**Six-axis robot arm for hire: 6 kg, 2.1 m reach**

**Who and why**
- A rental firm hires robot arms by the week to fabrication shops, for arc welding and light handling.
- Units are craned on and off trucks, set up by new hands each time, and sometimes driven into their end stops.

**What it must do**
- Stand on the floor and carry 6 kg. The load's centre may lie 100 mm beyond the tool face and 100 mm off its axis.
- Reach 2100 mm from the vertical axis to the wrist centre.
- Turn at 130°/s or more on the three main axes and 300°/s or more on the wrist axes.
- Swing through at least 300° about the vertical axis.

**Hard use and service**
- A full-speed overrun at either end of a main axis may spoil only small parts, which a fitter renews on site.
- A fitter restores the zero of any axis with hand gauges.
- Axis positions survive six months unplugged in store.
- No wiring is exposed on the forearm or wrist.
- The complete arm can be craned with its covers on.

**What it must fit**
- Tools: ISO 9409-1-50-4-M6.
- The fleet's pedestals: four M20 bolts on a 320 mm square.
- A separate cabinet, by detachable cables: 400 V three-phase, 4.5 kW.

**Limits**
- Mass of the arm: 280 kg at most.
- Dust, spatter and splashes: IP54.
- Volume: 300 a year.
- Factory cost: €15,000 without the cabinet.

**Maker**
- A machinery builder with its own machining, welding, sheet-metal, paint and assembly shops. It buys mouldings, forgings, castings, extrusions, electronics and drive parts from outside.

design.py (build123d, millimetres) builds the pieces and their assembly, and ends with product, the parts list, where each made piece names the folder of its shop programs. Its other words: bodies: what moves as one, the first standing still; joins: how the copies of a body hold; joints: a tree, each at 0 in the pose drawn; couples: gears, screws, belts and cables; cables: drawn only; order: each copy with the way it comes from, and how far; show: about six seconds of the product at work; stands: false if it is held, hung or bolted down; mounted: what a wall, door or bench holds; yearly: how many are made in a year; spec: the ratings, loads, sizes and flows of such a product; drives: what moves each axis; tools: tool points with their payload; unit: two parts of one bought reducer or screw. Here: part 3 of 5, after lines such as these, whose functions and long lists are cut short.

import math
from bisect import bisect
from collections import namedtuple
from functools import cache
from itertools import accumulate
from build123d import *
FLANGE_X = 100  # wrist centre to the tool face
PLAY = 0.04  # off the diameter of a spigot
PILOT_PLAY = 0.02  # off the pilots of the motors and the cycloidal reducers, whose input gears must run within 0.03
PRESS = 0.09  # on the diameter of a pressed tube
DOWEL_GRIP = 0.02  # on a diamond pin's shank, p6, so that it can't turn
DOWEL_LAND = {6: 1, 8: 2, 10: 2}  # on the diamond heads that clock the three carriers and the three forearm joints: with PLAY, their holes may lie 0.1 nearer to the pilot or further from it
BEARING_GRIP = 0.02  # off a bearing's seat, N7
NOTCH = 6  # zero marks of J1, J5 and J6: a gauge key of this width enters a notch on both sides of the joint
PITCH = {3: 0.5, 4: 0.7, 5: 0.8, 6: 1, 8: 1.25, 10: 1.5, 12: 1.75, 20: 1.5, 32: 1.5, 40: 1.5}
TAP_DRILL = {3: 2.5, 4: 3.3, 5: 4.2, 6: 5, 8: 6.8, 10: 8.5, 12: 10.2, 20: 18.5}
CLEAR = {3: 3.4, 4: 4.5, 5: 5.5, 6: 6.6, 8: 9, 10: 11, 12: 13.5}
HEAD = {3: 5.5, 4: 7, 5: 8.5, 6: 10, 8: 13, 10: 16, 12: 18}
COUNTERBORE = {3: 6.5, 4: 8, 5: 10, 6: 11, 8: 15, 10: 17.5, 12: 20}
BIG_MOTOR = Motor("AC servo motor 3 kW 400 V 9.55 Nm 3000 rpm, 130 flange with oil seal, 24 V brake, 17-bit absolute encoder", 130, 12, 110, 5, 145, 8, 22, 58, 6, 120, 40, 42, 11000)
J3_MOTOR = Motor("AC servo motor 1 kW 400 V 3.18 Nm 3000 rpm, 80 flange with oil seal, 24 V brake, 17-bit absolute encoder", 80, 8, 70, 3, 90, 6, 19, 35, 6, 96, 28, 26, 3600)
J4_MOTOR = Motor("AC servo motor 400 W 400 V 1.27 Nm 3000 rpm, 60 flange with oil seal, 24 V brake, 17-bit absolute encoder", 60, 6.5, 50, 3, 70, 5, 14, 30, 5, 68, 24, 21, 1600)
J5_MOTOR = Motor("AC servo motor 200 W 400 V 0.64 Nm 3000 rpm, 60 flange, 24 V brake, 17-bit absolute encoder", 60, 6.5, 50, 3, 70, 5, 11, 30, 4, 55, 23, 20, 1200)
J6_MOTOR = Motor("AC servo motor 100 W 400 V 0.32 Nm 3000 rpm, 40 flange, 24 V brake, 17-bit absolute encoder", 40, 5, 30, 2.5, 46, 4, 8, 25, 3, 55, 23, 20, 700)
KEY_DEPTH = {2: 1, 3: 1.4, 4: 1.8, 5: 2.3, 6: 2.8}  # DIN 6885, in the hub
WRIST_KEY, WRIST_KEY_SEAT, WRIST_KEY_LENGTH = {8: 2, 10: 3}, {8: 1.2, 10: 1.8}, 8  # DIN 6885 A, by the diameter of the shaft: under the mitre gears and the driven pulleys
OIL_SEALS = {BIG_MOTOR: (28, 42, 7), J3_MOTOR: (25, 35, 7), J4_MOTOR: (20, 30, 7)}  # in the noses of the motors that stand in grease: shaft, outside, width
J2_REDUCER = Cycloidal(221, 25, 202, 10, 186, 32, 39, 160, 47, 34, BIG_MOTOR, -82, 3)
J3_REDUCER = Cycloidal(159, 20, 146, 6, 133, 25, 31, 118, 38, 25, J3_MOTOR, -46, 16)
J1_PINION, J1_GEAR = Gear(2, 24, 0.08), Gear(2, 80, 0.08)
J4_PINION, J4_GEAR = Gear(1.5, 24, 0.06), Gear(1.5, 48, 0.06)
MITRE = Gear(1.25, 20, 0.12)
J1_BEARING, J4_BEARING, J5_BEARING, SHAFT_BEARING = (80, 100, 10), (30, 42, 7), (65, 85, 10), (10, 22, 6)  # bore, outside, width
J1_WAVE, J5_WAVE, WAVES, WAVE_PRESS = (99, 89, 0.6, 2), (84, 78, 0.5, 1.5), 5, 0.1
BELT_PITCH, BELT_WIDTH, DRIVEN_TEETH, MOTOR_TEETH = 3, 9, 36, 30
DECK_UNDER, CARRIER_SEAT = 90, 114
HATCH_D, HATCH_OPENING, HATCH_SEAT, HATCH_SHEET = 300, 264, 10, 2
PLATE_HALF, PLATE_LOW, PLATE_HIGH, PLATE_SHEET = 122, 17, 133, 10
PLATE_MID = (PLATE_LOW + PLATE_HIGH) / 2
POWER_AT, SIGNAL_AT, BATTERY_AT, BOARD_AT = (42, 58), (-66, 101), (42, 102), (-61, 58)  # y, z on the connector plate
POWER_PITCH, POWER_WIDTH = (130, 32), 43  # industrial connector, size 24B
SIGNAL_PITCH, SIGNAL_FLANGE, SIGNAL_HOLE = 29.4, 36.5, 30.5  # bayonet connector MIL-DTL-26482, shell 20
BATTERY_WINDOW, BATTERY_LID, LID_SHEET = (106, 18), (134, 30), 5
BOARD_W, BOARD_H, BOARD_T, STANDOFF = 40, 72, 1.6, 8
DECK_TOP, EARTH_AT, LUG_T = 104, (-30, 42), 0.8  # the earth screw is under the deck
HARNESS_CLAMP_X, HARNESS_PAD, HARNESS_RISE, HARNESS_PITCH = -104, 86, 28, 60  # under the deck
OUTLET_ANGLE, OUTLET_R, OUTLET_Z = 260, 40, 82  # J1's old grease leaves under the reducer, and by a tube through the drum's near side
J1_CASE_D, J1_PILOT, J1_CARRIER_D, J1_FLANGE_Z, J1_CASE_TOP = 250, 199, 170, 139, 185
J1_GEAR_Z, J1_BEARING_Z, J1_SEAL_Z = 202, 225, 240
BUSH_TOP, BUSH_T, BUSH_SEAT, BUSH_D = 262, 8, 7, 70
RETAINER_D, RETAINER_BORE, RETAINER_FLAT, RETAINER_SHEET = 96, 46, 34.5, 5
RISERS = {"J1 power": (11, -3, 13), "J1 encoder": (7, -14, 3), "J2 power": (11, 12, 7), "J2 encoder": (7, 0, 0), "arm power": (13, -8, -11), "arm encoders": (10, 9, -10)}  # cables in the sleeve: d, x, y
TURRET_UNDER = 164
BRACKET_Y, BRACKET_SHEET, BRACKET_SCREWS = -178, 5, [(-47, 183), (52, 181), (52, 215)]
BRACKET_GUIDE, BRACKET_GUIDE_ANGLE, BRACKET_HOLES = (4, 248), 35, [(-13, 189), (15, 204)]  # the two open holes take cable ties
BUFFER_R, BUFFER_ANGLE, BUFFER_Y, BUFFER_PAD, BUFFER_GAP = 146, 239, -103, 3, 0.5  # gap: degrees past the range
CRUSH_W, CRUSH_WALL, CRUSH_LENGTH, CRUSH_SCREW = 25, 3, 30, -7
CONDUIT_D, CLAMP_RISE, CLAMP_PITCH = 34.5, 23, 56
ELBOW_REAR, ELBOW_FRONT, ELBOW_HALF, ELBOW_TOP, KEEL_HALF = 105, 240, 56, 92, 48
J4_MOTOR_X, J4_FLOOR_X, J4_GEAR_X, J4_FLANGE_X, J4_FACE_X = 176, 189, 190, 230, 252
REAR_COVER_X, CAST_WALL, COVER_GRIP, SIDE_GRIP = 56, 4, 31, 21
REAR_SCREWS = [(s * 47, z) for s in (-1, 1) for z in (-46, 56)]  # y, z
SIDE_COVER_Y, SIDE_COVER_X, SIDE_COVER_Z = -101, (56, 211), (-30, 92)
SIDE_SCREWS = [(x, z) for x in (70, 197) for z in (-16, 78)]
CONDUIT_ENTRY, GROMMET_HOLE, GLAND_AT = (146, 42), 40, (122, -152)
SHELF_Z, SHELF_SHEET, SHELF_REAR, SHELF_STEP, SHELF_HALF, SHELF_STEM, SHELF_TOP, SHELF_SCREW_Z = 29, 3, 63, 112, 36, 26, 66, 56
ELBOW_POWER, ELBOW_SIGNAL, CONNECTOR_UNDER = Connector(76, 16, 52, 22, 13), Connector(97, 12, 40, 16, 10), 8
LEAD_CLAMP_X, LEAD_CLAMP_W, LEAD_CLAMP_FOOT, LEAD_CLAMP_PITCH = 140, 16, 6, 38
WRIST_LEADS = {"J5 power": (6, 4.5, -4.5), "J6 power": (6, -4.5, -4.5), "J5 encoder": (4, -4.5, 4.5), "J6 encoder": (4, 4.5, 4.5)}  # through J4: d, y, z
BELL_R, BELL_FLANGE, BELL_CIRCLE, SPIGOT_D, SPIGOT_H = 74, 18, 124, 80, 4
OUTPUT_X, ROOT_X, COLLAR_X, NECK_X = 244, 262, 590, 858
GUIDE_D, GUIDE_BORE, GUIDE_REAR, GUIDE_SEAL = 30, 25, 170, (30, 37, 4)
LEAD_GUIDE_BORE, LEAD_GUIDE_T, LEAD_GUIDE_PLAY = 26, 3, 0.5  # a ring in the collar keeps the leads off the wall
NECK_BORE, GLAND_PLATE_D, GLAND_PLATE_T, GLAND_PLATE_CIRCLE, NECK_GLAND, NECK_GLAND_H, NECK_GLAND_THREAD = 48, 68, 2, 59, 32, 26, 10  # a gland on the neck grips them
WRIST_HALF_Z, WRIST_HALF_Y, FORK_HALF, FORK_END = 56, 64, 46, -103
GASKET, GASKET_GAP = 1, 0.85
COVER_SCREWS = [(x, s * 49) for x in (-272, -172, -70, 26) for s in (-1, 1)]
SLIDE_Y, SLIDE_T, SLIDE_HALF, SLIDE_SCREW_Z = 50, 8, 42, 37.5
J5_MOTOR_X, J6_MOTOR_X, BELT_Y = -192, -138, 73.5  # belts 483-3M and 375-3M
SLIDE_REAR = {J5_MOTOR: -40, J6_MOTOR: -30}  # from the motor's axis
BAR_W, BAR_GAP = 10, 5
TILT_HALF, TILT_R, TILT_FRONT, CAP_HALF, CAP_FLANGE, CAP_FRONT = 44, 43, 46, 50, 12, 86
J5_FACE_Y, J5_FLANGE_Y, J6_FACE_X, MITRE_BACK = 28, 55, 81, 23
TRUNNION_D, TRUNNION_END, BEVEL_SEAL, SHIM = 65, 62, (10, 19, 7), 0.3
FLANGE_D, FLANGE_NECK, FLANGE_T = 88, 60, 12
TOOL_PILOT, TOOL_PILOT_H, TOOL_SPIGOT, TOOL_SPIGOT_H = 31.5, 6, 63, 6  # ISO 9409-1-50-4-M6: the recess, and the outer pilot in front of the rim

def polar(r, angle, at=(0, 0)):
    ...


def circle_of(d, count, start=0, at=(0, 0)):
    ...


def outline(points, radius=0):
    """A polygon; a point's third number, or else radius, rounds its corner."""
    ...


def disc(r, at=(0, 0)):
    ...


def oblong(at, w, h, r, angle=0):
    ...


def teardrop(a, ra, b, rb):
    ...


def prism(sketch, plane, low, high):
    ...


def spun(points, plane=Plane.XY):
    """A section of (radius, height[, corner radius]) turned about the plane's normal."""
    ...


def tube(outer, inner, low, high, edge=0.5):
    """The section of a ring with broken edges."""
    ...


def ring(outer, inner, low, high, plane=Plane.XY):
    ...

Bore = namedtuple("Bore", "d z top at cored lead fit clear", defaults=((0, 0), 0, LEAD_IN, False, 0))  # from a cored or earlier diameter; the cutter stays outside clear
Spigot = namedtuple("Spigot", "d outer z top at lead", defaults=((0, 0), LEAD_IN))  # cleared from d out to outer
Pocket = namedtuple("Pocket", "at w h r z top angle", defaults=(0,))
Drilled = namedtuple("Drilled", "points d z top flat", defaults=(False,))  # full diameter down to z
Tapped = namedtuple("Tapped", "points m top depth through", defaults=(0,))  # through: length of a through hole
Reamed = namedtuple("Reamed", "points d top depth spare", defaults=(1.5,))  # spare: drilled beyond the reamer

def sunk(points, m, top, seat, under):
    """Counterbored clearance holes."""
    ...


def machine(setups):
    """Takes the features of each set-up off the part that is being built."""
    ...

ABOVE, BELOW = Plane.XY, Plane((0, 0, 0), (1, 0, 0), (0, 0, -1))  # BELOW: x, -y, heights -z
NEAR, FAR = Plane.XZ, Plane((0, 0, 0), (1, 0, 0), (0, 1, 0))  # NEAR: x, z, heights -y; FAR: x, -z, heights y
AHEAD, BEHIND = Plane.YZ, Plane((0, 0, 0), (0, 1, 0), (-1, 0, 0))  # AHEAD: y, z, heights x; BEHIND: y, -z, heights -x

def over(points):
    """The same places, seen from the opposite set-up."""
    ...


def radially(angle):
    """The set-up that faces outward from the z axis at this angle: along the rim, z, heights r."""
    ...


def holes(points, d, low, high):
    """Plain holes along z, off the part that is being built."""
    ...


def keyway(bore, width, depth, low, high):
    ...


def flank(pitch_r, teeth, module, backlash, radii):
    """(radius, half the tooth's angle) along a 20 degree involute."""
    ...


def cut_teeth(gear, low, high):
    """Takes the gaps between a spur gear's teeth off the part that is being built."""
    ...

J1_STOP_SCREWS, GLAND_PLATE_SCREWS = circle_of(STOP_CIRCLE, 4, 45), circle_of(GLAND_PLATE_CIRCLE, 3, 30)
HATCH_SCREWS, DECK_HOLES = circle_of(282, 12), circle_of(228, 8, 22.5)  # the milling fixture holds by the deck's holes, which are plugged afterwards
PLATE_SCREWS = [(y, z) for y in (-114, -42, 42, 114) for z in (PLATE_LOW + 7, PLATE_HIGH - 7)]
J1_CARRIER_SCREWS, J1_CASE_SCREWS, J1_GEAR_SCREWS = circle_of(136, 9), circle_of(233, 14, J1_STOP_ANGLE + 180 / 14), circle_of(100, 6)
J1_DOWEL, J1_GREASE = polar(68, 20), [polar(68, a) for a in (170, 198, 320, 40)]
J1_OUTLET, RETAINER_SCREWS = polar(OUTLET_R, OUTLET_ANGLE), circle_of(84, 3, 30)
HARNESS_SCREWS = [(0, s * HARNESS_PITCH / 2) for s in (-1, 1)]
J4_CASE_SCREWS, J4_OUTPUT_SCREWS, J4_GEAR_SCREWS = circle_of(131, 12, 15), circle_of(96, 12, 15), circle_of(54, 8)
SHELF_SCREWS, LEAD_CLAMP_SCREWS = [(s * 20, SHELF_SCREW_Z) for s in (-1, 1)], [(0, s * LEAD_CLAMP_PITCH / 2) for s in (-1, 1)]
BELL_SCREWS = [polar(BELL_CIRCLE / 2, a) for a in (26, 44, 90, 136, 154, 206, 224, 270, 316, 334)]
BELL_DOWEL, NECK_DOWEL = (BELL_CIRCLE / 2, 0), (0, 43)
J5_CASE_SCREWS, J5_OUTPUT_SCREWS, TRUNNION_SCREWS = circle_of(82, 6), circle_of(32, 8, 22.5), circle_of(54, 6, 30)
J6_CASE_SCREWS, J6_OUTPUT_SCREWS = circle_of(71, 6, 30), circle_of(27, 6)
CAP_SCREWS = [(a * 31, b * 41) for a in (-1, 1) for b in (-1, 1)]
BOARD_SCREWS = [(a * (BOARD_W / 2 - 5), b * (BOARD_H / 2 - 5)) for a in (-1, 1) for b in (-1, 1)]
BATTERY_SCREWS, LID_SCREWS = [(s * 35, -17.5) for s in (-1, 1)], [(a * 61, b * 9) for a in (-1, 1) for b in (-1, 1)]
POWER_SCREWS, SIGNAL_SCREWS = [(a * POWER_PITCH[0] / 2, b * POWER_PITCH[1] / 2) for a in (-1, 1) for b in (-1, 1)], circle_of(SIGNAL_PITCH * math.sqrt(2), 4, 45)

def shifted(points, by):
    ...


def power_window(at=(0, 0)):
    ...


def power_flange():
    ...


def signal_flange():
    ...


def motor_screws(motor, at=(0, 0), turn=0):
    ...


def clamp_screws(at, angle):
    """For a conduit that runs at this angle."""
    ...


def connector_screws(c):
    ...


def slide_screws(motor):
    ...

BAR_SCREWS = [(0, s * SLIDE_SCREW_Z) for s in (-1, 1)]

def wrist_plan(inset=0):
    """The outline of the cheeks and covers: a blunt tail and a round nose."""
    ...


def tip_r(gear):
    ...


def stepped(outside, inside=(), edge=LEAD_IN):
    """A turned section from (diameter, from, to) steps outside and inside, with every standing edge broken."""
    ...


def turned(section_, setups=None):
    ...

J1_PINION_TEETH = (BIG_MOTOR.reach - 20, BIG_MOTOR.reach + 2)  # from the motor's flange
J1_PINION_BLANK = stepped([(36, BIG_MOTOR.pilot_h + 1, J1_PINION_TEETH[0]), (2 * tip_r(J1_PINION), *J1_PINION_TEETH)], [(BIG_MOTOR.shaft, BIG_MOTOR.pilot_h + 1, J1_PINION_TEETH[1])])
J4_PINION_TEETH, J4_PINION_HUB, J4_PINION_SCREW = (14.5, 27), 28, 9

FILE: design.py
J4_PINION_BLANK = stepped([(J4_PINION_HUB, J4_MOTOR.pilot_h + 1, J4_PINION_TEETH[0]), (2 * tip_r(J4_PINION), *J4_PINION_TEETH)], [(J4_MOTOR.shaft, J4_MOTOR.pilot_h + 1, J4_PINION_TEETH[1])])


def make_j1_pinion():
    with BuildPart() as part:
        add(spun(J1_PINION_BLANK))
        cut_teeth(J1_PINION, J1_PINION_TEETH[0] - 1, J1_PINION_TEETH[1] + 1)
        keyway(BIG_MOTOR.shaft, BIG_MOTOR.key, KEY_DEPTH[BIG_MOTOR.key], 0, 70)
    return part.part


def make_j4_pinion():
    with BuildPart() as part:
        add(spun(J4_PINION_BLANK))
        cut_teeth(J4_PINION, J4_PINION_TEETH[0] - 1, J4_PINION_TEETH[1] + 1)
        keyway(J4_MOTOR.shaft, J4_MOTOR.key, KEY_DEPTH[J4_MOTOR.key], 0, 30)
        add(Pos(0, 0, J4_PINION_SCREW) * ring(4, 0, 0, 16, BEHIND), mode=Mode.SUBTRACT)
    return part.part


PINION_WASHER = stepped([(30, 0, 4)], [(CLEAR[6], 0, 4)], 0.4)


def make_pinion_washer():
    return turned(PINION_WASHER)


J4_GEAR_FRONT, J4_GEAR_BORE = J4_GEAR_X + 12, 44
J4_GEAR_BLANK = stepped([(2 * tip_r(J4_GEAR), J4_GEAR_X, J4_GEAR_FRONT)], [(J4_GEAR_BORE, J4_GEAR_X, J4_GEAR_FRONT)])


def j4_gear_cuts():
    return {"holes": (BELOW, sunk(J4_GEAR_SCREWS, 3, -J4_GEAR_X, -J4_GEAR_X - 3.5, -J4_GEAR_FRONT))}


def make_j4_gear():
    with BuildPart() as part:
        add(spun(J4_GEAR_BLANK))
        cut_teeth(J4_GEAR, J4_GEAR_X - 1, J4_GEAR_FRONT + 1)
        machine(j4_gear_cuts())
    return part.part


OUTPUT_END = ROOT_X + SPIGOT_H
OUTPUT_FLANGE = stepped([(2 * BELL_R, OUTPUT_X, ROOT_X), (SPIGOT_D - PLAY, ROOT_X, OUTPUT_END)], [(112, OUTPUT_X, J4_FACE_X), (GUIDE_D + 1, J4_FACE_X, OUTPUT_END)])


def output_flange_cuts():
    return {"holes": (ABOVE, [*sunk(J4_OUTPUT_SCREWS, 5, ROOT_X, ROOT_X - 5.5, J4_FACE_X), Tapped(BELL_SCREWS, 6, ROOT_X, 0, ROOT_X - OUTPUT_X), Reamed([BELL_DOWEL], 6, ROOT_X, 8)])}


def make_j4_output_flange():
    return turned(OUTPUT_FLANGE, output_flange_cuts())


GUIDE_FRONT = OUTPUT_END + 3
GUIDE_TUBE = stepped([(GUIDE_D, GUIDE_REAR, J4_FACE_X - 2), (GUIDE_D + 1 + PRESS, J4_FACE_X, OUTPUT_END), (GUIDE_D + 4, OUTPUT_END, GUIDE_FRONT)], [(GUIDE_BORE, GUIDE_REAR, GUIDE_FRONT)])


def make_guide_tube():
    return turned(GUIDE_TUBE)


TRUNNION_NOSE, TRUNNION_TOP, TRUNNION_SEAT, SHAFT_SEAT = MITRE_BACK + 4, TRUNNION_END + 3, 56, SHAFT_BEARING[1] - BEARING_GRIP / 2
TRUNNION = stepped([(32, TRUNNION_NOSE, 36), (44 - PLAY, 36, TILT_HALF), (TRUNNION_D, TILT_HALF, TRUNNION_END), (70, TRUNNION_END, TRUNNION_TOP)],
                   [(SHAFT_SEAT, TRUNNION_NOSE, TRUNNION_NOSE + 6), (BEVEL_SEAL[1], TRUNNION_NOSE + 6, TRUNNION_TOP - 6), (SHAFT_SEAT, TRUNNION_TOP - 6, TRUNNION_TOP)])


def trunnion_cuts():
    return {"holes": (ABOVE, sunk(TRUNNION_SCREWS, 4, TRUNNION_TOP, TRUNNION_SEAT, TILT_HALF))}


def make_trunnion():
    return turned(TRUNNION, trunnion_cuts())


MITRE_SCREW, MITRE_KEY, PULLEY_END, CENTRE_HOLE = 19, 17.5, BELT_Y + 6, 2.6
KEYS = ((8, MITRE_KEY), (10, BELT_Y))  # the shaft's diameter, and the key's middle
BEVEL_SHAFT = stepped([(8 - 0.01, 10, MITRE_BACK + SHIM), (13, MITRE_BACK + SHIM, TRUNNION_NOSE), (10, TRUNNION_NOSE, TRUNNION_TOP), (10 - 0.02, TRUNNION_TOP + 1, PULLEY_END)], edge=0.4)


def bevel_shaft_cuts():
    return {"key seats": (AHEAD, [Pocket((0, z), WRIST_KEY_LENGTH, WRIST_KEY[d], WRIST_KEY[d] / 2, d / 2 - WRIST_KEY_SEAT[d], d / 2, 90) for d, z in KEYS])}


def make_bevel_shaft():
    with BuildPart() as part:
        add(spun(BEVEL_SHAFT))
        add(spun([(0, PULLEY_END - CENTRE_HOLE), (CENTRE_HOLE * math.tan(math.radians(30)), PULLEY_END), (0, PULLEY_END)]), mode=Mode.SUBTRACT)
        machine(bevel_shaft_cuts())
    return part.part


PULLEY_SPACER = stepped([(13.5, TRUNNION_TOP, BELT_Y - 5)], [(10.2, TRUNNION_TOP, BELT_Y - 5)], 0.2)


def make_pulley_spacer():
    return turned(PULLEY_SPACER)


FLANGE_SEAT, PILOT_FLOOR, RIM_FRONT = J6_FACE_X + 7, FLANGE_X - TOOL_PILOT_H, FLANGE_X - TOOL_SPIGOT_H
TOOL_FLANGE = stepped([(FLANGE_NECK, J6_FACE_X - 3, FLANGE_X - FLANGE_T), (FLANGE_D, FLANGE_X - FLANGE_T, RIM_FRONT), (TOOL_SPIGOT, RIM_FRONT, FLANGE_X)],
                      [(46, J6_FACE_X - 3, J6_FACE_X), (12, J6_FACE_X, PILOT_FLOOR), (TOOL_PILOT, PILOT_FLOOR, FLANGE_X)], 0.8)


def j6_notch(z, top):
    return Pocket((0, FLANGE_D / 2 + 2), 10, NOTCH, NOTCH / 2, z, top, 90)


def tool_flange_cuts():
    """The six screws come straight out: their seats are milled through the wall of the tool's recess, which centres on the six even lands between them."""
    seats = [Bore(HEAD[5] + 0.5, FLANGE_SEAT, FLANGE_X, p, lead=0) for p in J6_OUTPUT_SCREWS]
    return {"holes": (ABOVE, [*seats, Drilled(J6_OUTPUT_SCREWS, CLEAR[5], J6_FACE_X - 1, FLANGE_SEAT), Tapped(circle_of(50, 4, 45), 6, FLANGE_X, 10), Reamed([(0, 25)], 6, FLANGE_X, 8),
                              j6_notch(FLANGE_X - FLANGE_T - 0.5, RIM_FRONT)])}


def make_tool_flange():
    return turned(TOOL_FLANGE, tool_flange_cuts())


# ================================================================ pieces milled from the block
def milled(w, h, r, low, high, setups, at=(0, 0)):
    with BuildPart() as part:
        extrude(Plane.XY.offset(low) * oblong(at, w, h, r), high - low)
        machine(setups)
    return part.part


CAP_SIZE = (2 * TILT_HALF, 2 * CAP_HALF, 6, TILT_FRONT, CAP_FRONT)


def cap_cuts():
    shoulder = TILT_FRONT + CAP_FLANGE
    return {"front": (ABOVE, [Spigot(FLANGE_D - 1.5, 136, shoulder, CAP_FRONT, lead=1), Bore(65, TILT_FRONT + 14, CAP_FRONT, lead=0), Bore(75, CAP_FRONT - 8, CAP_FRONT, cored=65, fit=True),
                              Drilled(CAP_SCREWS, CLEAR[5], TILT_FRONT - 1, shoulder), j6_notch(CAP_FRONT - 8, CAP_FRONT)]),
            "back": (BELOW, [Bore(79.1, -TILT_FRONT - 15, -TILT_FRONT)])}


def make_j6_cap():
    return milled(*CAP_SIZE, cap_cuts())


def slide_size(motor):
    front = motor.square / 2 + 2
    return (front - SLIDE_REAR[motor], 2 * SLIDE_HALF, 4, 0, SLIDE_T), ((front + SLIDE_REAR[motor]) / 2, 0)


def slide_cuts(motor):
    return {"top": (ABOVE, [Bore(motor.pilot, -0.5, SLIDE_T, fit=True), Tapped(motor_screws(motor), motor.m, SLIDE_T, 0, SLIDE_T),
                            *[Pocket(at, 9, CLEAR[4], CLEAR[4] / 2, -0.5, SLIDE_T) for at in slide_screws(motor)]]),
            "edge": (BEHIND, [Tapped([(0, -SLIDE_T / 2)], 4, -SLIDE_REAR[motor], 9)])}


def motor_slide(motor):
    size, at = slide_size(motor)
    return milled(*size, slide_cuts(motor), at)


def make_j5_motor_slide():
    return motor_slide(J5_MOTOR)


def make_j6_motor_slide():
    return motor_slide(J6_MOTOR)


def make_tension_bar():
    with BuildPart() as part:
        Box(BAR_W, 2 * SLIDE_HALF, SLIDE_T, align=(Align.CENTER, Align.CENTER, Align.MIN))
        holes(BAR_SCREWS, CLEAR[4], -1, SLIDE_T + 1)
        add(Pos(0, 0, SLIDE_T / 2) * ring(CLEAR[4], 0, -BAR_W, BAR_W, AHEAD), mode=Mode.SUBTRACT)
    return part.part


CRUSH_ACCESS = HEAD[5] + 1


def make_j2_crush_tube():
    """Along -x from the horn. One screw, put in through the outer wall, keeps it in place and carries none of the blow."""
    bore = CRUSH_W - 2 * CRUSH_WALL
    with BuildPart() as part:
        add(prism(oblong((0, CRUSH_W / 2), CRUSH_W, CRUSH_W, 0) - oblong((0, CRUSH_W / 2), bore, bore, 0), AHEAD, -CRUSH_LENGTH, 0))
        holes([(CRUSH_SCREW, 0)], CLEAR[5], -1, CRUSH_W / 2)
        holes([(CRUSH_SCREW, 0)], CRUSH_ACCESS, CRUSH_W / 2, CRUSH_W + 1)
    return part.part


# ================================================================ pieces cut from sheet
def sheet(shape, thickness, *hole_sets):
    with BuildPart() as part:
        extrude(shape, thickness, dir=(0, 0, 1))
        for points, d in hole_sets:
            holes(points, d, -1, thickness + 1)
    return part.part


def make_bottom_cover():
    return sheet(disc(HATCH_D / 2 - 1), HATCH_SHEET, (HATCH_SCREWS, CLEAR[5]))


def plate_outline():
    return oblong((0, PLATE_MID), 2 * PLATE_HALF, PLATE_HIGH - PLATE_LOW, 6)

def plate_cuts():
    """The tapped holes are blind, so that none passes the gaskets."""
    outside = shifted(POWER_SCREWS, POWER_AT) + shifted(LID_SCREWS, BATTERY_AT)
    inside = shifted([(y, x) for x, y in BOARD_SCREWS], BOARD_AT) + shifted(BATTERY_SCREWS, BATTERY_AT)
    return {"inside": (ABOVE, [Drilled(PLATE_SCREWS, CLEAR[5], -1, PLATE_SHEET), Tapped(inside, 3, PLATE_SHEET, 5)]),
            "outside": (BELOW, [Tapped(over(outside), 4, 0, 5.3), Tapped(over(shifted(SIGNAL_SCREWS, SIGNAL_AT)), 3, 0, 5.5)])}


def plate_blank():
    return sheet(plate_outline() - [oblong(BATTERY_AT, *BATTERY_WINDOW, 3), power_window(POWER_AT), disc(SIGNAL_HOLE / 2, SIGNAL_AT)], PLATE_SHEET)


def make_connector_plate():
    with BuildPart() as part:
        add(plate_blank())
        machine(plate_cuts())
    return part.part


def make_battery_lid():
    return sheet(oblong((0, 0), *BATTERY_LID, 4), LID_SHEET, (LID_SCREWS, CLEAR[4]))


def make_bush_retainer():  # squeezes the bush by an eighth, which closes it on the cables; its flat clears the J1 motor
    plan = disc(RETAINER_D / 2) - oblong((0, RETAINER_FLAT + 10), RETAINER_D, 20, 0)
    return sheet(plan, RETAINER_SHEET, ([(0, 0)], RETAINER_BORE), (RETAINER_SCREWS, CLEAR[4]))


BRACKET_TAPS = {5: clamp_screws(BRACKET_GUIDE, BRACKET_GUIDE_ANGLE)}


def make_conduit_bracket():
    plate = outline([(-98, 167), (70, 167), (70, 228), (38, 232), (44, 246), (-8, 288), (-98, 208)], 4)
    return sheet(plate, BRACKET_SHEET, (BRACKET_SCREWS, CLEAR[6]), (BRACKET_TAPS[5], 5), (BRACKET_HOLES, CLEAR[5]))


SHELF_TAPS = {3: [p for c in (ELBOW_POWER, ELBOW_SIGNAL) for p in shifted(connector_screws(c), (c.x, 0))], 4: shifted(LEAD_CLAMP_SCREWS, (LEAD_CLAMP_X, 0))}
SHELF_BEND, SHELF_RISE = J4_MOTOR_X - 2 * SHELF_SHEET, 2 * SHELF_SHEET  # where its bend, of one thickness inside, begins and ends


def shelf_plan():
    half = [(SHELF_REAR, SHELF_HALF, 3), (SHELF_STEP, SHELF_HALF, 3), (SHELF_STEP + SHELF_HALF - SHELF_STEM, SHELF_STEM, 3), (SHELF_BEND, SHELF_STEM, 0)]
    return outline(half + [(x, -y, r) for x, y, r in half[::-1]]) - [oblong((c.x, 0), c.w + 0.6, c.length + 0.6, 1.5) for c in (ELBOW_POWER, ELBOW_SIGNAL)]


def shelf_leg():
    """Across, and up from the shelf's underside."""
    top = SHELF_TOP - SHELF_Z
    return outline([(-SHELF_STEM, SHELF_RISE, 0), (SHELF_STEM, SHELF_RISE, 0), (SHELF_STEM, top, 4), (-SHELF_STEM, top, 4)]) - [disc(CLEAR[4] / 2, p) for p in shifted(SHELF_SCREWS, (0, -SHELF_Z))]


def make_connector_shelf():
    centre = (SHELF_BEND, SHELF_RISE)
    with BuildPart() as part:
        extrude(shelf_plan(), SHELF_SHEET, dir=(0, 0, 1))
        add(prism((disc(SHELF_RISE, centre) - disc(SHELF_SHEET, centre)) & oblong((J4_MOTOR_X, 0), 2 * SHELF_RISE, 2 * SHELF_RISE, 0), NEAR, -SHELF_STEM, SHELF_STEM))
        add(prism(shelf_leg(), AHEAD, J4_MOTOR_X - SHELF_SHEET, J4_MOTOR_X))
        for m, points in SHELF_TAPS.items():
            holes(points, m, -1, SHELF_SHEET + 1)
    return part.part


def make_lead_guide():
    return sheet(disc(SPIGOT_D / 2 - 0.25), LEAD_GUIDE_T, ([(0, 0)], LEAD_GUIDE_BORE))


def make_gland_plate():
    return sheet(disc(GLAND_PLATE_D / 2), GLAND_PLATE_T, ([(0, 0)], NECK_GLAND + 0.4), (GLAND_PLATE_SCREWS, CLEAR[4]))


def gasket(outer, inner, screws, m):
    return sheet(outer - (inner - [disc(m + 3, p) for p in screws]), GASKET, (screws, CLEAR[m]))


def make_plate_gasket():
    return gasket(plate_outline(), oblong((0, PLATE_MID), 214, 96, 8), PLATE_SCREWS, 5)


def make_bottom_gasket():
    return sheet(disc(HATCH_D / 2 - 1) - disc(HATCH_OPENING / 2 + 1), GASKET, (HATCH_SCREWS, CLEAR[5]))


def make_socket_gasket():
    return sheet(signal_flange() - disc(SIGNAL_HOLE / 2), GASKET, (SIGNAL_SCREWS, 3.2))


def make_power_socket_gasket():
    return sheet(power_flange() - power_window(), GASKET, (POWER_SCREWS, CLEAR[4]))


def make_battery_lid_gasket():
    return sheet(oblong((0, 0), *BATTERY_LID, 4) - oblong((0, 0), *BATTERY_WINDOW, 3), GASKET, (LID_SCREWS, CLEAR[4]))


def make_wrist_gasket():
    return gasket(wrist_plan(0.3), wrist_plan(6), COVER_SCREWS, 4)


def make_rear_cover_gasket():  # its near edge lies flush with the side face, where the side cover's gasket crosses it
    rim = outline([(-ELBOW_HALF, ELBOW_TOP - 0.5, 0), (55.5, ELBOW_TOP - 0.5), (55.5, -56), (42, -108), (-42, -108), (-ELBOW_HALF, -56)], 6)
    return gasket(rim, oblong((0, -10), 74, 184, 10), REAR_SCREWS, 5)


def make_side_cover_gasket():
    (x0, x1), (z0, z1) = SIDE_COVER_X, SIDE_COVER_Z
    middle = ((x0 + x1) / 2, (z0 + z1) / 2)
    return gasket(oblong(middle, x1 - x0 - 1, z1 - z0 - 1, 8), oblong(middle, x1 - x0 - 24, z1 - z0 - 24, 6), SIDE_SCREWS, 5)


def make_cable_bush():  # closes the sleeve and clamps the cables to the turret; it is slit to each hole on fitting
    return sheet(disc(BUSH_D / 2 + 0.2), BUSH_T, *[([(x, y)], d) for d, x, y in RISERS.values()])


def make_battery_board():
    return sheet(oblong((0, 0), BOARD_W, BOARD_H, 2), BOARD_T, (BOARD_SCREWS, 3.2))


# ================================================================ bought units
def female(points, m, start, end):
    return [{"male": False, "d": m, "pitch": PITCH[m], "from": [*p, start], "to": [*p, end]} for p in points]


def male(m, length, way=-1):
    return [{"male": True, "d": m, "pitch": PITCH[m], "from": [0, 0, 0], "to": [0, 0, way * length]}]


SQUEEZE = 0.77  # groove depth over cord


def groove(seal, z, way):
    """A face groove for an O-ring (bore, cord), off the part that is being built; way points into the metal."""
    bore, cord = seal
    add(ring(2 * (bore + cord) / 2 + 1.4 * cord, bore + cord - 1.4 * cord, *sorted((z - way, z + way * SQUEEZE * cord))), mode=Mode.SUBTRACT)


def seated(seal, z, way):
    """Where that O-ring's middle plane lies."""
    return Pos(0, 0, z + way * (SQUEEZE - 0.5) * seal[1])


MOTOR_SEALS = {BIG_MOTOR: (117, 3), J3_MOTOR: (73, 2), J4_MOTOR: (53, 2)}
J1_CASE_SEAL, J1_CARRIER_SEAL, J4_SEAL, J4_OUTPUT_SEAL = (206, 3), (100, 3), (115, 2), (70, 2)
CASE_SEALS, CARRIER_SEALS = {J2_REDUCER: (170, 3), J3_REDUCER: (123, 2)}, {J2_REDUCER: (65, 3), J3_REDUCER: (48, 2)}


def motor_section(m):
    """The square frame, with its corners cleared for the screws."""
    inner = m.circle / math.sqrt(8) - HEAD[m.m] / 2 - 1
    return oblong((0, 0), m.square, m.square, 0) - [oblong((a * (inner + 20), b * (inner + 20)), 40, 40, m.m / 2) for a in (-1, 1) for b in (-1, 1)]


def socket_size(m):
    return round(m.square * 0.1 + 8)


def motor_sockets(m):
    """Where the power and the encoder cable leave their plugs."""
    s = socket_size(m)
    return (m.square / 2 + s / 2, -m.stator + 1.5 * s), (m.square * 0.34 + s / 2, -m.stator - m.brake - 3)


def motor_stator(m):
    """Frame, windings and front bearing; the flange lies on z = 0 and the shaft points up."""
    s, (power, _) = socket_size(m), motor_sockets(m)
    with BuildPart() as part:
        extrude(oblong((0, 0), m.square, m.square, m.square * 0.07), -m.flange)
        add(prism(motor_section(m), Plane.XY, -m.stator, -m.flange))
        add(spun(tube(m.pilot - PILOT_PLAY, 0, -1, m.pilot_h)))
        add(prism(oblong((power[0] - 1, 0), s + 2, s, 2), Plane.XY, power[1] - 1.4 * s, power[1]))
        holes([(0, 0)], m.square / 2 + 1, -m.stator - 1, -m.flange - 5)
        holes([(0, 0)], m.shaft + 6.1, -m.stator, m.pilot_h + 1)
        holes(motor_screws(m), CLEAR[m.m], -m.flange - 1, 1)
        if m in MOTOR_SEALS:
            groove(MOTOR_SEALS[m], 0, -1)
            holes([(0, 0)], OIL_SEALS[m][1], m.pilot_h - OIL_SEALS[m][2], m.pilot_h + 1)
    return part.part


def motor_rotor(m):
    back = -m.stator - m.brake
    with BuildPart() as part:
        add(spun(stepped([(6, back - 8, back + 2), (m.shaft, back + 2, -m.stator - 9), (m.square * 0.6, -m.stator - 9, -m.stator - 5), (m.shaft, -m.stator - 5, -m.stator + 6),
                          (m.square / 2, -m.stator + 6, -m.flange - 5.1), (m.shaft + 6, -m.flange - 5.1, m.pilot_h + 1), (m.shaft - 0.01, m.pilot_h + 1, m.reach)])))
        add(prism(oblong((m.shaft / 2, 0), 2 * (KEY_DEPTH[m.key] - 0.3), m.key - 0.02, 0), Plane.XY, m.pilot_h + 5, m.reach - 3))
        if m.shaft > 14:
            holes([(0, 0)], 6, m.reach - 18, m.reach + 1)
    return part.part


def motor_brake(m):
    with BuildPart() as part:
        add(prism(motor_section(m), Plane.XY, -m.stator - m.brake, -m.stator))
        holes([(0, 0)], m.square * 0.6 + 2, -m.stator - 9.2, -m.stator + 1)
        holes([(0, 0)], m.shaft + 0.1, -m.stator - m.brake - 1, -m.stator)
    return part.part


def motor_encoder(m):
    s, (_, signal), back = socket_size(m), motor_sockets(m), -m.stator - m.brake
    with BuildPart() as part:
        add(spun([(0, back - m.encoder), (m.square * 0.34, back - m.encoder, 3), (m.square * 0.34, back), (0, back)]))
        add(prism(oblong((signal[0] - 2, 0), s + 4, s * 0.8, 2), Plane.XY, signal[1] - s, signal[1]))
        holes([(0, 0)], 6.1, back - 9, back + 1)
    return part.part


def cycloidal_case(rv):
    bore, race = rv.output + 0.1, rv.output + 12.1
    with BuildPart() as part:
        add(spun(stepped([(rv.pilot - PILOT_PLAY, 0.1 - rv.rear, 0), (rv.outside, 0, rv.flange), (rv.pilot - 4, rv.flange, rv.front)], [(bore, 0.1 - rv.rear, -12.1), (race, -12.1, 18.1), (bore, 18.1, rv.front)])))
        points = circle_of(rv.circle, 16, 11.25)
        holes(points, CLEAR[rv.m], -1, rv.flange)
        holes(points, HEAD[rv.m] + 1, case_seat(rv), rv.flange + 1)
        groove(CASE_SEALS[rv], 0.1 - rv.rear, 1)
    return part.part


def case_seat(rv):
    return rv.flange - rv.m - 0.5


def cycloidal_carrier(rv, screws, m, dowel):
    """With the discs, cranks and planet gears that ride in it."""
    with BuildPart() as part:
        add(spun(stepped([(rv.output - PLAY, 5 - rv.rear, -12), (rv.output + 12, -12, 18), (rv.output - PLAY, 18, rv.face)], [(rv.motor.shaft + 15, 5 - rv.rear, rv.face)])))
        holes(screws, m, rv.face - 2 * m, rv.face + 1)
        holes([dowel], m, rv.face - m - 1, rv.face + 1)
        groove(CARRIER_SEALS[rv], rv.face, -1)
    return part.part


def cycloidal_input(rv):
    m = rv.motor
    low, end, top = rv.motor_z + m.pilot_h + 1, rv.motor_z + m.reach + 1, rv.face - 10
    with BuildPart() as part:
        add(spun(stepped([(m.shaft + 14, low, top)], [(m.shaft, low, end), (CLEAR[6], end, rv.seat), (COUNTERBORE[6], rv.seat, top)], 0.3)))
        keyway(m.shaft, m.key, KEY_DEPTH[m.key], low - 1, end)
    return part.part


def j1_case():
    with BuildPart() as part:
        add(spun(stepped([(J1_PILOT, CARRIER_SEAT + 7, J1_FLANGE_Z), (J1_CASE_D, J1_FLANGE_Z, TURRET_UNDER), (J1_PILOT - PILOT_PLAY, TURRET_UNDER, J1_CASE_TOP)],
                         [(J1_CARRIER_D + 0.1, CARRIER_SEAT + 7, 135.9), (J1_CARRIER_D + 14.1, 135.9, 168.1), (J1_CARRIER_D + 0.1, 168.1, J1_CASE_TOP)])))
        holes(J1_CASE_SCREWS, CLEAR[10], J1_FLANGE_Z - 1, TURRET_UNDER + 1)
        groove(J1_CASE_SEAL, TURRET_UNDER, -1)
    return part.part


def j1_carrier():
    with BuildPart() as part:
        add(spun(stepped([(J1_CARRIER_D - PLAY, CARRIER_SEAT, 136), (J1_CARRIER_D + 14, 136, 168), (J1_CARRIER_D - PLAY, 168, J1_CASE_TOP)], [(72, CARRIER_SEAT, 165), (84.1, 165, J1_CASE_TOP)])))
        holes(J1_CARRIER_SCREWS, 12, CARRIER_SEAT - 1, CARRIER_SEAT + 24)
        holes([J1_DOWEL], 10, CARRIER_SEAT - 1, CARRIER_SEAT + 11)
        groove(J1_CARRIER_SEAL, CARRIER_SEAT, 1)
    return part.part


def j1_input():
    with BuildPart() as part:
        add(spun(stepped([(84, 165.1, J1_GEAR_Z - 11), (114, J1_GEAR_Z - 11, J1_GEAR_Z), (80, J1_GEAR_Z, J1_BEARING_Z + 10)], [(68, 165.1, J1_BEARING_Z + 10)])))
        holes(J1_GEAR_SCREWS, 6, J1_GEAR_Z - 12, J1_GEAR_Z + 1)
    return part.part


def wrist_key(d, z):
    """In a shaft of diameter d, on its +x side."""
    return prism(oblong((0, z), WRIST_KEY_LENGTH, WRIST_KEY[d], WRIST_KEY[d] / 2, 90), AHEAD, d / 2 - WRIST_KEY_SEAT[d], key_top(d))


def key_top(d):
    return d / 2 - WRIST_KEY_SEAT[d] + WRIST_KEY[d]


def drilled(section_, *hole_sets, key=None):
    with BuildPart() as part:
        add(spun(section_))
        for points, d, low, high in hole_sets:
            holes(points, d, low, high)
        if key:
            add(wrist_key(*key), mode=Mode.SUBTRACT)
    return part.part


# Strain-wave units: circular spline with the crossed-roller bearing, flexspline with the output ring, wave generator.
def j4_case():
    with BuildPart() as part:
        add(spun(stepped([(90, 206, 217.2), (110 - PLAY, 217.2, J4_FLANGE_X), (142, J4_FLANGE_X, 242)], [(64.1, 206, 216), (84.4, 216, 232), (112.1, 232, 242)])))
        holes(J4_CASE_SCREWS, CLEAR[5], J4_FLANGE_X - 1, 243)
        holes(J4_CASE_SCREWS, 9.5, J4_FLANGE_X + 8, 243)
        groove(J4_SEAL, J4_FLANGE_X, 1)
    return part.part


def j4_output():
    with BuildPart() as part:
        add(spun(stepped([(84, 218, 232.1), (112 - PLAY, 232.1, J4_FACE_X)], [(82, 218, 233), (38, 233, J4_FACE_X)], 0.3)))
        holes(J4_OUTPUT_SCREWS, 5, J4_FACE_X - 14, J4_FACE_X + 1)
        groove(J4_OUTPUT_SEAL, J4_FACE_X, -1)
    return part.part


def j4_input():
    return drilled(stepped([(44 - 0.02, J4_GEAR_X, J4_GEAR_FRONT), (64, J4_GEAR_FRONT, 219), (81.6, 219, 229), (37.9, 229, 246)], [(34, J4_GEAR_X, 246)], 0.3),
                   (J4_GEAR_SCREWS, 3, J4_GEAR_FRONT - 1, J4_GEAR_FRONT + 11))


def j5_case():
    return drilled(stepped([(72 - PLAY, 32, J5_FLANGE_Y), (93, J5_FLANGE_Y, WRIST_HALF_Y)], [(56.1, 32, 43), (52.4, 43, 59), (10.1, 59, WRIST_HALF_Y)]), (J5_CASE_SCREWS, CLEAR[5], 54, 65))


def j5_output():
    return drilled(stepped([(56 - PLAY, J5_FACE_Y, 42.9), (52, 42.9, 57)], [(0, J5_FACE_Y, 44), (50, 44, 57)], 0.3), (J5_OUTPUT_SCREWS, 6, J5_FACE_Y - 1, J5_FACE_Y + 11))


def j5_input():
    return drilled(stepped([(49.6, 47, 56), (18, 56, 58.9), (10, 58.9, PULLEY_END)], edge=0.3), key=KEYS[1])


def j6_case():
    return drilled(stepped([(50 - PLAY, TILT_FRONT - 6, TILT_FRONT), (79, TILT_FRONT, TILT_FRONT + 10), (63, TILT_FRONT + 10, 77)], [(12.1, TILT_FRONT - 6, 45), (44.4, 45, 68), (46.1, 68, 77)]),
                   (J6_CASE_SCREWS, CLEAR[4], TILT_FRONT - 1, TILT_FRONT + 11))


def j6_output():
    return drilled(stepped([(44, 47, 68.1), (46 - PLAY, 68.1, J6_FACE_X)], [(42, 47, 67), (0, 67, J6_FACE_X)], 0.3), (J6_OUTPUT_SCREWS, 5, J6_FACE_X - 11, J6_FACE_X + 1))


def j6_input():
    return drilled(stepped([(8 - 0.01, 10, MITRE_BACK + SHIM), (12, MITRE_BACK + SHIM, 45.1), (18, 45.1, 48), (41.6, 48, 56)], edge=0.3), key=KEYS[0])


def radial(m, z, inner, outer):
    return [{"male": False, "d": m, "pitch": PITCH[m], "from": [outer, 0, z], "to": [inner, 0, z]}]


def mitre_gear():
    """Its apex at the origin, its hub up; a tooth stands on +x."""
    cone = MITRE.module * MITRE.teeth / 2 * math.sqrt(2)  # also the pitch radius of the spur gear that has the same teeth
    inner, root, tip = (cone - 6) / cone, cone - 1.25 * MITRE.module, cone + MITRE.module
    half = flank(cone, 0, MITRE.module, MITRE.backlash, [root - 0.6, cone - MITRE.module * 0.8, cone - 0.4, cone, cone + 0.45, cone + 0.85, tip])
    profile = [(polar(r, a)[0] - cone, polar(r, a)[1]) for r, a in half]
    profile += [(u, -v) for u, v in profile[::-1]]
    on_cone = lambda u, v, k: Vector((cone + u) / math.sqrt(2), v, (cone - u) / math.sqrt(2)) * k
    tooth = Solid.make_loft([Wire.make_polygon([on_cone(u, v, k) for u, v in profile]) for k in (inner + 0.02, 0.99)])
    heel, toe = on_cone(root - cone, 0, 1), on_cone(root - cone, 0, inner)
    with BuildPart() as part:
        add(spun([(4, toe.Z), (toe.X, toe.Z), (heel.X, heel.Z), (11, heel.Z + 0.6), (11, MITRE_BACK), (4, MITRE_BACK)]))
        add([Rot(0, 0, k * 360 / MITRE.teeth) * tooth for k in range(MITRE.teeth)])
        keyway(8, WRIST_KEY[8], KEY_DEPTH[WRIST_KEY[8]], 0, MITRE_BACK + 1)
        add(Pos(0, 0, MITRE_SCREW) * ring(4, 0, 0, 12, AHEAD), mode=Mode.SUBTRACT)
    return part.part


def pulley_r(teeth):
    return teeth * BELT_PITCH / (2 * math.pi) - 0.38


def toothed(teeth):
    """HTD 3M; z is the distance from the wrist's middle plane."""
    r = pulley_r(teeth)
    return prism(disc(r) - [disc(0.95, p) for p in circle_of(2 * r - 0.6, teeth)], Plane.XY, BELT_Y - 5, BELT_Y + 5)


def motor_pulley(m):
    """With flanges; the set screw stands opposite the key."""
    with BuildPart() as part:
        add(toothed(MOTOR_TEETH))
        add([ring(m.shaft + 8, 0, HUB_FROM, BELT_Y - 5), *[ring(2 * pulley_r(MOTOR_TEETH) + 4, 0, z, z + 1) for z in (BELT_Y - 6, BELT_Y + 5)]])
        holes([(0, 0)], m.shaft, HUB_FROM - 1, BELT_Y + 7)
        add(prism(oblong((-(m.shaft / 2 + KEY_DEPTH[m.key]) / 2, 0), m.shaft / 2 + KEY_DEPTH[m.key], m.key, 0), Plane.XY, 0, 90), mode=Mode.SUBTRACT)
        add(Pos(0, 0, HUB_SCREW) * ring(3, 0, 0, 25, AHEAD), mode=Mode.SUBTRACT)
    return part.part


def driven_pulley():
    """Without flanges, so that the belt slides on; the set screw bears on the key."""
    with BuildPart() as part:
        add(toothed(DRIVEN_TEETH))
        holes([(0, 0)], 10, BELT_Y - 6, BELT_Y + 6)
        keyway(10, WRIST_KEY[10], KEY_DEPTH[WRIST_KEY[10]], BELT_Y - 6, BELT_Y + 6)
        add(Pos(0, 0, BELT_Y) * ring(4, 0, 0, 25, AHEAD), mode=Mode.SUBTRACT)
    return part.part


HUB_FROM, HUB_SCREW = BELT_Y - 13, BELT_Y - 9.5


def belt(motor_x):  # drawn without its teeth
    a, b = pulley_r(MOTOR_TEETH), pulley_r(DRIVEN_TEETH)
    return prism(teardrop((motor_x, 0), a + 1.3, (0, 0), b + 1.3) - teardrop((motor_x, 0), a, (0, 0), b), Plane.XY, BELT_Y - BELT_WIDTH / 2, BELT_Y + BELT_WIDTH / 2)


def bearing_inner(bore, outside, width):
    return ring(bore + 0.317 * (outside - bore), bore, 0, width)


def bearing_outer(bore, outside, width):
    """With its balls and seals."""
    return spun(tube(outside, bore + 0.317 * (outside - bore) + 0.2, 0, width, 0.3))


def floating_bearing(bore, outside, width):
    """Inner and outer ring. The row of balls, drawn as one ring, runs in the inner ring's groove and takes the wave washer's thrust."""
    pitch_r, ball_r = (outside + bore) / 4, (outside - bore) / 7
    groove, balls = (Pos(0, 0, width / 2) * Torus(pitch_r, ball_r + play) for play in (0.05, 0))
    return bearing_inner(bore, outside, width) - groove, bearing_outer(bore, outside, width) + balls


def wave_washer(outside, bore, strip, height):
    """With a gap. It stands on z = 0, and its crests press on both sides."""
    swing = (height - strip) / 2 + WAVE_PRESS
    wave = lambda d: Edge.make_spline([Vector(*polar(d / 2, a), (height - strip) / 2 + swing * math.sin(math.radians(WAVES * a))) for a in range(3, 358, 3)])
    return Solid.extrude(Face.make_surface_from_curves(wave(bore), wave(outside)), (0, 0, strip))


def lip_seal(shaft, outside, width):
    """Its lip and its open side face z = 0."""
    a, b, k = shaft / 2, outside / 2, min(1, (outside - shaft) / 15, width / 7)
    return spun([(b, 0), (b, width), (a + 1.5 * k, width), (a - 0.25, 2.5 * k), (a + k, k), (a + 2.5 * k, k), (a + 3 * k, width - 2 * k), (b - 2 * k, width - 2 * k), (b - 2 * k, 0)])


@cache
def o_ring(seal):
    return Solid.make_torus((seal[0] + seal[1]) / 2, seal[1] / 2)


def diamond_dowel(d, length):
    """Its round half is pressed in below z = 0, with the lands of its head along y: square to the line from the pilot, which runs along x."""
    r, shank, half, land, flat = (d - PLAY) / 2, (d + DOWEL_GRIP) / 2, length / 2, DOWEL_LAND[d] / 2, 0.3 * d
    tip = math.sqrt(r * r - land * land) + land * math.sqrt(3)  # where its flanks would meet, at 60 degrees
    heel = tip - flat * math.sqrt(3)
    diamond = outline([(0, tip), (flat, heel), (flat, -heel), (0, -tip), (-flat, -heel), (-flat, heel)])
    with BuildPart() as part:
        add(spun([(0, -half), (shank - 0.6, -half), (shank, 0.6 - half), (shank, -0.5), (r, -0.4), (r, half - 2), (r - 0.6, half), (0, half)]))
        add(prism(disc(d) - diamond, Plane.XY, -0.4, half + 1), mode=Mode.SUBTRACT)
    return part.part


def hexagon(across):
    with BuildSketch() as sketch:
        RegularPolygon(across / 2, 6, major_radius=False)
    return sketch.sketch


@cache
def cap_screw(m, length):
    """ISO 4762."""
    tip, key = min(0.12 * m, 0.6), {3: 2.5, 4: 3, 5: 4, 6: 5, 8: 6, 10: 8, 12: 10}[m]
    with BuildPart() as part:
        add(spun([(0, -length), (m / 2 - tip, -length), (m / 2, tip - length), (m / 2, 0), (HEAD[m] / 2, 0), (HEAD[m] / 2, 0.9 * m), (HEAD[m] / 2 - 0.09 * m, m), (0, m)]))
        add(prism(hexagon(key), Plane.XY, 0.45 * m, m + 1), mode=Mode.SUBTRACT)
    return part.part


@cache
def set_screw(m, length):
    """ISO 4026."""
    tip = min(0.12 * m, 0.6)
    with BuildPart() as part:
        add(spun([(0, -length), (m / 2 - tip, -length), (m / 2, tip - length), (m / 2, 0), (0, 0)]))
        add(prism(hexagon(m / 2), Plane.XY, -0.39 * length, 1), mode=Mode.SUBTRACT)
    return part.part


def hexagon_screw():
    """ISO 4017 M4 x 20."""
    with BuildPart() as part:
        add(spun([(0, -20), (1.52, -20), (2, -19.52), (2, 0), (0, 0)]))
        extrude(hexagon(7), 2.8)
    return part.part


def ring_terminal():
    """Its barrel points along -x."""
    with BuildPart() as part:
        extrude(teardrop((0, 0), 5, (-9, 0), 2.5) - disc(2.65), LUG_T)
        add(Pos(0, 0, 2.8) * ring(5.6, 4, -14, -6, AHEAD))
    return part.part


def blanking_plug():
    r = TAP_DRILL[10] / 2 + 0.15
    return spun([(0, -8), (r - 1, -8), (r, -6), (r, 0), (6, 0), (6, 2, 1), (0, 2)])


TRUNKS = ((13, 5.5), (10, -7))  # the two cables in the conduit: diameter, and place across it
GROMMET_DEPTH = 16  # how far the conduit goes in
# In the upper conduit's end the two cables part into a power and an encoder lead for each axis: diameter, place in the fitting, and place in the row of the connector
BRANCHES = {"J3 power": (7, 2.5, 4, -1.5), "J6 power": (6, 10.5, 4, -0.5), "J5 power": (6, 2.5, -4, 0.5), "J4 power": (6, 10.5, -4, 1.5),
            "J3 encoder": (5, -11, 3, -1.5), "J5 encoder": (4, -4.5, 3, -0.5), "J6 encoder": (4, -11, -3, 0.5), "J4 encoder": (5, -4.5, -3, 1.5)}


def grommet():  # the ribs that lock in the conduit's grooves, and the seals under its flange and in its end, are left out
    """A bulkhead fitting, on the outer face of its wall: it holds the conduit's end, and its closed end grips and seals the eight leads."""
    a, b, end = CONDUIT_D / 2, GROMMET_HOLE / 2, -GROMMET_DEPTH - 5
    with BuildPart() as part:
        add(spun([(0, end), (b - 1, end), (b, end + 1), (b, 0), (b + 3, 0), (b + 3, 2, 1), (a, 2), (a, -GROMMET_DEPTH), (0, -GROMMET_DEPTH)]))
        for d, x, y, _ in BRANCHES.values():
            holes([(x, y)], d, end - 1, 0)
    return part.part


def grommet_nut():
    return prism(hexagon(46) - disc(GROMMET_HOLE / 2), Plane.XY, -CAST_WALL - 6, -CAST_WALL)


ELBOW_RISE, OUTLET_LENGTH = DECK_UNDER - OUTLET_Z, 22


def grease_elbow():
    """Its thread points to -z and its tube leaves along +x."""
    with BuildPart() as part:
        add([spun([(0, -5), (2.5, -5), (3, -4.5), (3, 0), (4.5, 0), (4.5, ELBOW_RISE + 5), (0, ELBOW_RISE + 5)]), Pos(0, 0, ELBOW_RISE) * ring(9.6, 0, 0, 14, AHEAD)])
        add([ring(3, 0, -6, ELBOW_RISE), Pos(0, 0, ELBOW_RISE) * ring(6, 0, -1.5, 15, AHEAD)], mode=Mode.SUBTRACT)
    return part.part


def grease_outlet():
    """Flush with the drum; a plug shuts it."""
    return spun([(3, 0), (5, 0), (5, -13), (4, -14), (4, -OUTLET_LENGTH), (3, -OUTLET_LENGTH), (3, -12), (2, -12), (2, -10), (3, -10)])


def grease_nipple():
    with BuildPart() as part:
        add(spun([(0.8, -5.5), (2.5, -5.5), (3, -5), (3, 0), (3, 3), (2.2, 4), (2.2, 6.5), (3.25, 7.5), (3.25, 8.5), (1.8, 10.5), (0.8, 10.5)]))
        extrude(hexagon(7) - disc(0.8), 3)
    return part.part


def cable_gland():
    with BuildPart() as part:
        add(spun([(7.5, -9), (9.5, -9), (10, -8.5), (10, 0), (11.5, 0), (11.5, 20, 3), (7.5, 20)]))
        extrude(hexagon(24) - disc(7.5), 5)
    return part.part


def eye_bolt():
    """DIN 580 M12."""
    with BuildPart() as part:
        add(spun([(0, -20.5), (5.4, -20.5), (6, -19.9), (6, 0), (15, 0), (15, 4), (7, 11), (0, 11)]))
        add(Solid.make_torus(21, 6, Plane((0, 0, 27), (1, 0, 0), (0, -1, 0))))
    return part.part


def stop_buffer(stop, collar=0):
    """Stretched over the end of its pin's finger; a thin collar shuts the socket's mouth."""
    low, high = stop.out - 1 - stop.sleeve, stop.out - 1
    steps = [(stop.shank - 0.2, low, low + collar)] * bool(collar) + [(stop.buffer, low + collar, high)]
    return spun(stepped(steps, [(stop.finger - 0.4, low, high)]))


def j2_buffer():
    """Plugged into the crush tube's free end."""
    plug = CRUSH_W - 2 * CRUSH_WALL + 0.4
    with BuildPart() as part:
        add(prism(oblong((0, CRUSH_W / 2), CRUSH_W, CRUSH_W, 1), AHEAD, -CRUSH_LENGTH - BUFFER_PAD, -CRUSH_LENGTH))
        add(prism(oblong((0, CRUSH_W / 2), plug, plug, 2) - oblong((0, CRUSH_W / 2), plug - 5, plug - 5, 1), AHEAD, -CRUSH_LENGTH, 8 - CRUSH_LENGTH))
    return part.part


CLAMP_FOOT, CONDUIT_END = 7, -6


def conduit_ring(play, sealed=False):  # its hinged strap, and the clamp's rib that takes a groove of the conduit, are left out
    """The conduit runs along x; a clamp closes the conduit's end, on its -x side, with a seal round both cables."""
    with BuildPart() as part:
        extrude(oblong((0, 0), 20, CLAMP_PITCH + 12, 5), CLAMP_FOOT)
        extrude(oblong((0, 0), 20, 30, 0), CLAMP_RISE - 10)
        add(Pos(0, 0, CLAMP_RISE) * spun(tube(CONDUIT_D + 8, 0, -10, 10, 1), AHEAD))
        add(Pos(0, 0, CLAMP_RISE) * ring(CONDUIT_D + play, 0, CONDUIT_END if sealed else -11, 11, AHEAD), mode=Mode.SUBTRACT)
        add([Pos(0, y, CLAMP_RISE) * ring(d, 0, -11, 0, AHEAD) for d, y in TRUNKS], mode=Mode.SUBTRACT)
        holes(clamp_screws((0, 0), 0), CLEAR[5], -1, CLAMP_FOOT + 1)
    return part.part


def harness_clamp():  # its two halves and its rubber insert are drawn as one
    """The cables run along x."""
    with BuildPart() as part:
        extrude(oblong((0, 0), 20, HARNESS_PITCH + 12, 5), CLAMP_FOOT)
        extrude(oblong((0, 0), 20, 36, 0), HARNESS_RISE - 10)
        add(Pos(0, 0, HARNESS_RISE) * spun(tube(49, 0, -10, 10, 1), AHEAD))
        add([Pos(0, -x, HARNESS_RISE - y) * ring(d, 0, -11, 11, AHEAD) for d, x, y in RISERS.values()], mode=Mode.SUBTRACT)
        holes(HARNESS_SCREWS, CLEAR[5], -1, CLAMP_FOOT + 1)
    return part.part


POWER_FLANGE_T, SIGNAL_FLANGE_T, SOCKET_DEPTH, LEVER_SPAN = 5, 2.4, 18, 57


def power_socket():
    """With its keyed insert, and both locking levers swung open."""
    length = POWER_PITCH[0]
    with BuildPart() as part:
        extrude(power_flange(), POWER_FLANGE_T)
        extrude(oblong((0, 0), length - 10, POWER_WIDTH, 4), 29)
        extrude(oblong((0, 0), length - 19, 34, 3), -SOCKET_DEPTH)
        for s in (-1, 1):
            pivot, grip = (s * (length / 2 - 19), 15), (s * (length / 2 + 8), 30)
            add([prism(teardrop(pivot, 7, grip, 2.5), NEAR, *sorted((t * (LEVER_SPAN / 2 - 3), t * LEVER_SPAN / 2))) for t in (-1, 1)])
            add([prism(disc(2, grip), NEAR, 1 - LEVER_SPAN / 2, LEVER_SPAN / 2 - 1), *[prism(disc(3, pivot), NEAR, *sorted((t * 20, t * (LEVER_SPAN / 2 - 1)))) for t in (-1, 1)]])
        add(prism(oblong((0, 0), length - 18, 35, 3) - oblong((length / 2 - 11.5, 15), 6, 6, 0), Plane.XY, 14, 30), mode=Mode.SUBTRACT)
        holes(POWER_SCREWS, CLEAR[4], -1, POWER_FLANGE_T + 1)
    return part.part

def encoder_socket():
    """A round shell with three bayonet pins."""
    with BuildPart() as part:
        extrude(signal_flange(), SIGNAL_FLANGE_T)
        add([ring(31.8, 0, 0, 16.6), ring(SIGNAL_HOLE - 0.6, 0, -SOCKET_DEPTH, 0), *[Pos(0, 0, 13) * ring(2, 0, 15, 17.5, radially(angle)) for angle in (90, 210, 330)]])
        holes([(0, 0)], 28.7, 7, 17)
        holes(SIGNAL_SCREWS, 3.2, -1, SIGNAL_FLANGE_T + 1)
    return part.part


BATTERY_DEPTH = 12


def battery_pack():
    """A tub behind the plate's window: its cells are changed from outside, and its back shuts off the room of the 400 V leads."""
    w, h = BATTERY_WINDOW
    with BuildPart() as part:
        extrude(oblong((0, 0), w + 5, h + 6, 7), BATTERY_DEPTH)
        extrude(Sketch() + [oblong((x, y + 3), 9, 15, 3) for x, y in BATTERY_SCREWS], 4, dir=(0, 0, 1))
        add(prism(oblong((0, 0), w, h, 4), Plane.XY, -1, BATTERY_DEPTH - 2), mode=Mode.SUBTRACT)
        add([Pos(0, 0, BATTERY_DEPTH - 9) * ring(14.5, 0, *sorted((s, s * 51.5)), AHEAD) for s in (-1, 1)])
        holes(BATTERY_SCREWS, CLEAR[3], -1, 5)
    return part.part


def standoff():
    with BuildPart() as part:
        extrude(hexagon(5.5), STANDOFF)
        add(ring(3, 0, -4, 0))
        holes([(0, 0)], 3, 2, STANDOFF + 1)
    return part.part


CONNECTOR_FLANGE, SHROUD_H, LATCH_Z, LATCH_BARB = 3, 11, 9, 0.6


def connector_mouth(c, play):
    """One corner is keyed."""
    w, length = c.w - 3 - play, c.length - 3 - play
    return oblong((0, 0), w, length, 1) - oblong((w / 2, length / 2), 6, 6, 0)


def elbow_socket(c):
    """Its flange lies on the shelf, and a ledge at each end takes a latch of the plug."""
    with BuildPart() as part:
        extrude(oblong((0, 0), c.w, c.length + 18, 2), CONNECTOR_FLANGE)
        add(prism(oblong((0, 0), c.w, c.length, 1.5), Plane.XY, -CONNECTOR_UNDER, SHROUD_H))
        add(prism(oblong((0, 0), 6, c.length + 2 * LATCH_BARB, 0), Plane.XY, LATCH_Z, SHROUD_H))
        add(prism(connector_mouth(c, 0), Plane.XY, 1, SHROUD_H + 1), mode=Mode.SUBTRACT)
        holes(connector_screws(c), CLEAR[3], -1, CONNECTOR_FLANGE + 1)
    return part.part


def elbow_plug(c):
    end, top = c.length / 2, c.high
    latch = [(end - 1, top), (end + 1.7, top), (end + 1.7, LATCH_Z - 2.5), (end + 1, LATCH_Z - 2.5), (end + 0.1, LATCH_Z - 0.6), (end + 0.1, LATCH_Z), (end + 0.7, LATCH_Z), (end + 0.7, top - 1), (end - 1, top - 1)]
    with BuildPart() as part:
        add(prism(oblong((0, 0), c.w, c.length, 1.5), Plane.XY, SHROUD_H, top))
        add(prism(connector_mouth(c, 0.2), Plane.XY, 1.5, SHROUD_H))
        add([Rot(0, 0, turn) * prism(outline(latch), AHEAD, -3, 3) for turn in (0, 180)])
    return part.part


def lead_clamp():  # its two halves and its rubber insert are drawn as one
    """It hangs under the shelf, and the leads run along x through the origin."""
    with BuildPart() as part:
        add(prism(oblong((0, 0), LEAD_CLAMP_W, LEAD_CLAMP_PITCH + 11, 4), Plane.XY, SHELF_Z - LEAD_CLAMP_FOOT, SHELF_Z))
        add(prism(oblong((0, 0), LEAD_CLAMP_W, 22, 0), Plane.XY, 0, SHELF_Z))
        add(spun(tube(28, 0, -LEAD_CLAMP_W / 2, LEAD_CLAMP_W / 2, 1), AHEAD))
        add([Pos(0, y, z) * ring(d, 0, -LEAD_CLAMP_W, LEAD_CLAMP_W, AHEAD) for d, y, z in WRIST_LEADS.values()], mode=Mode.SUBTRACT)
        holes(LEAD_CLAMP_SCREWS, CLEAR[4], 0, SHELF_Z + 1)
    return part.part
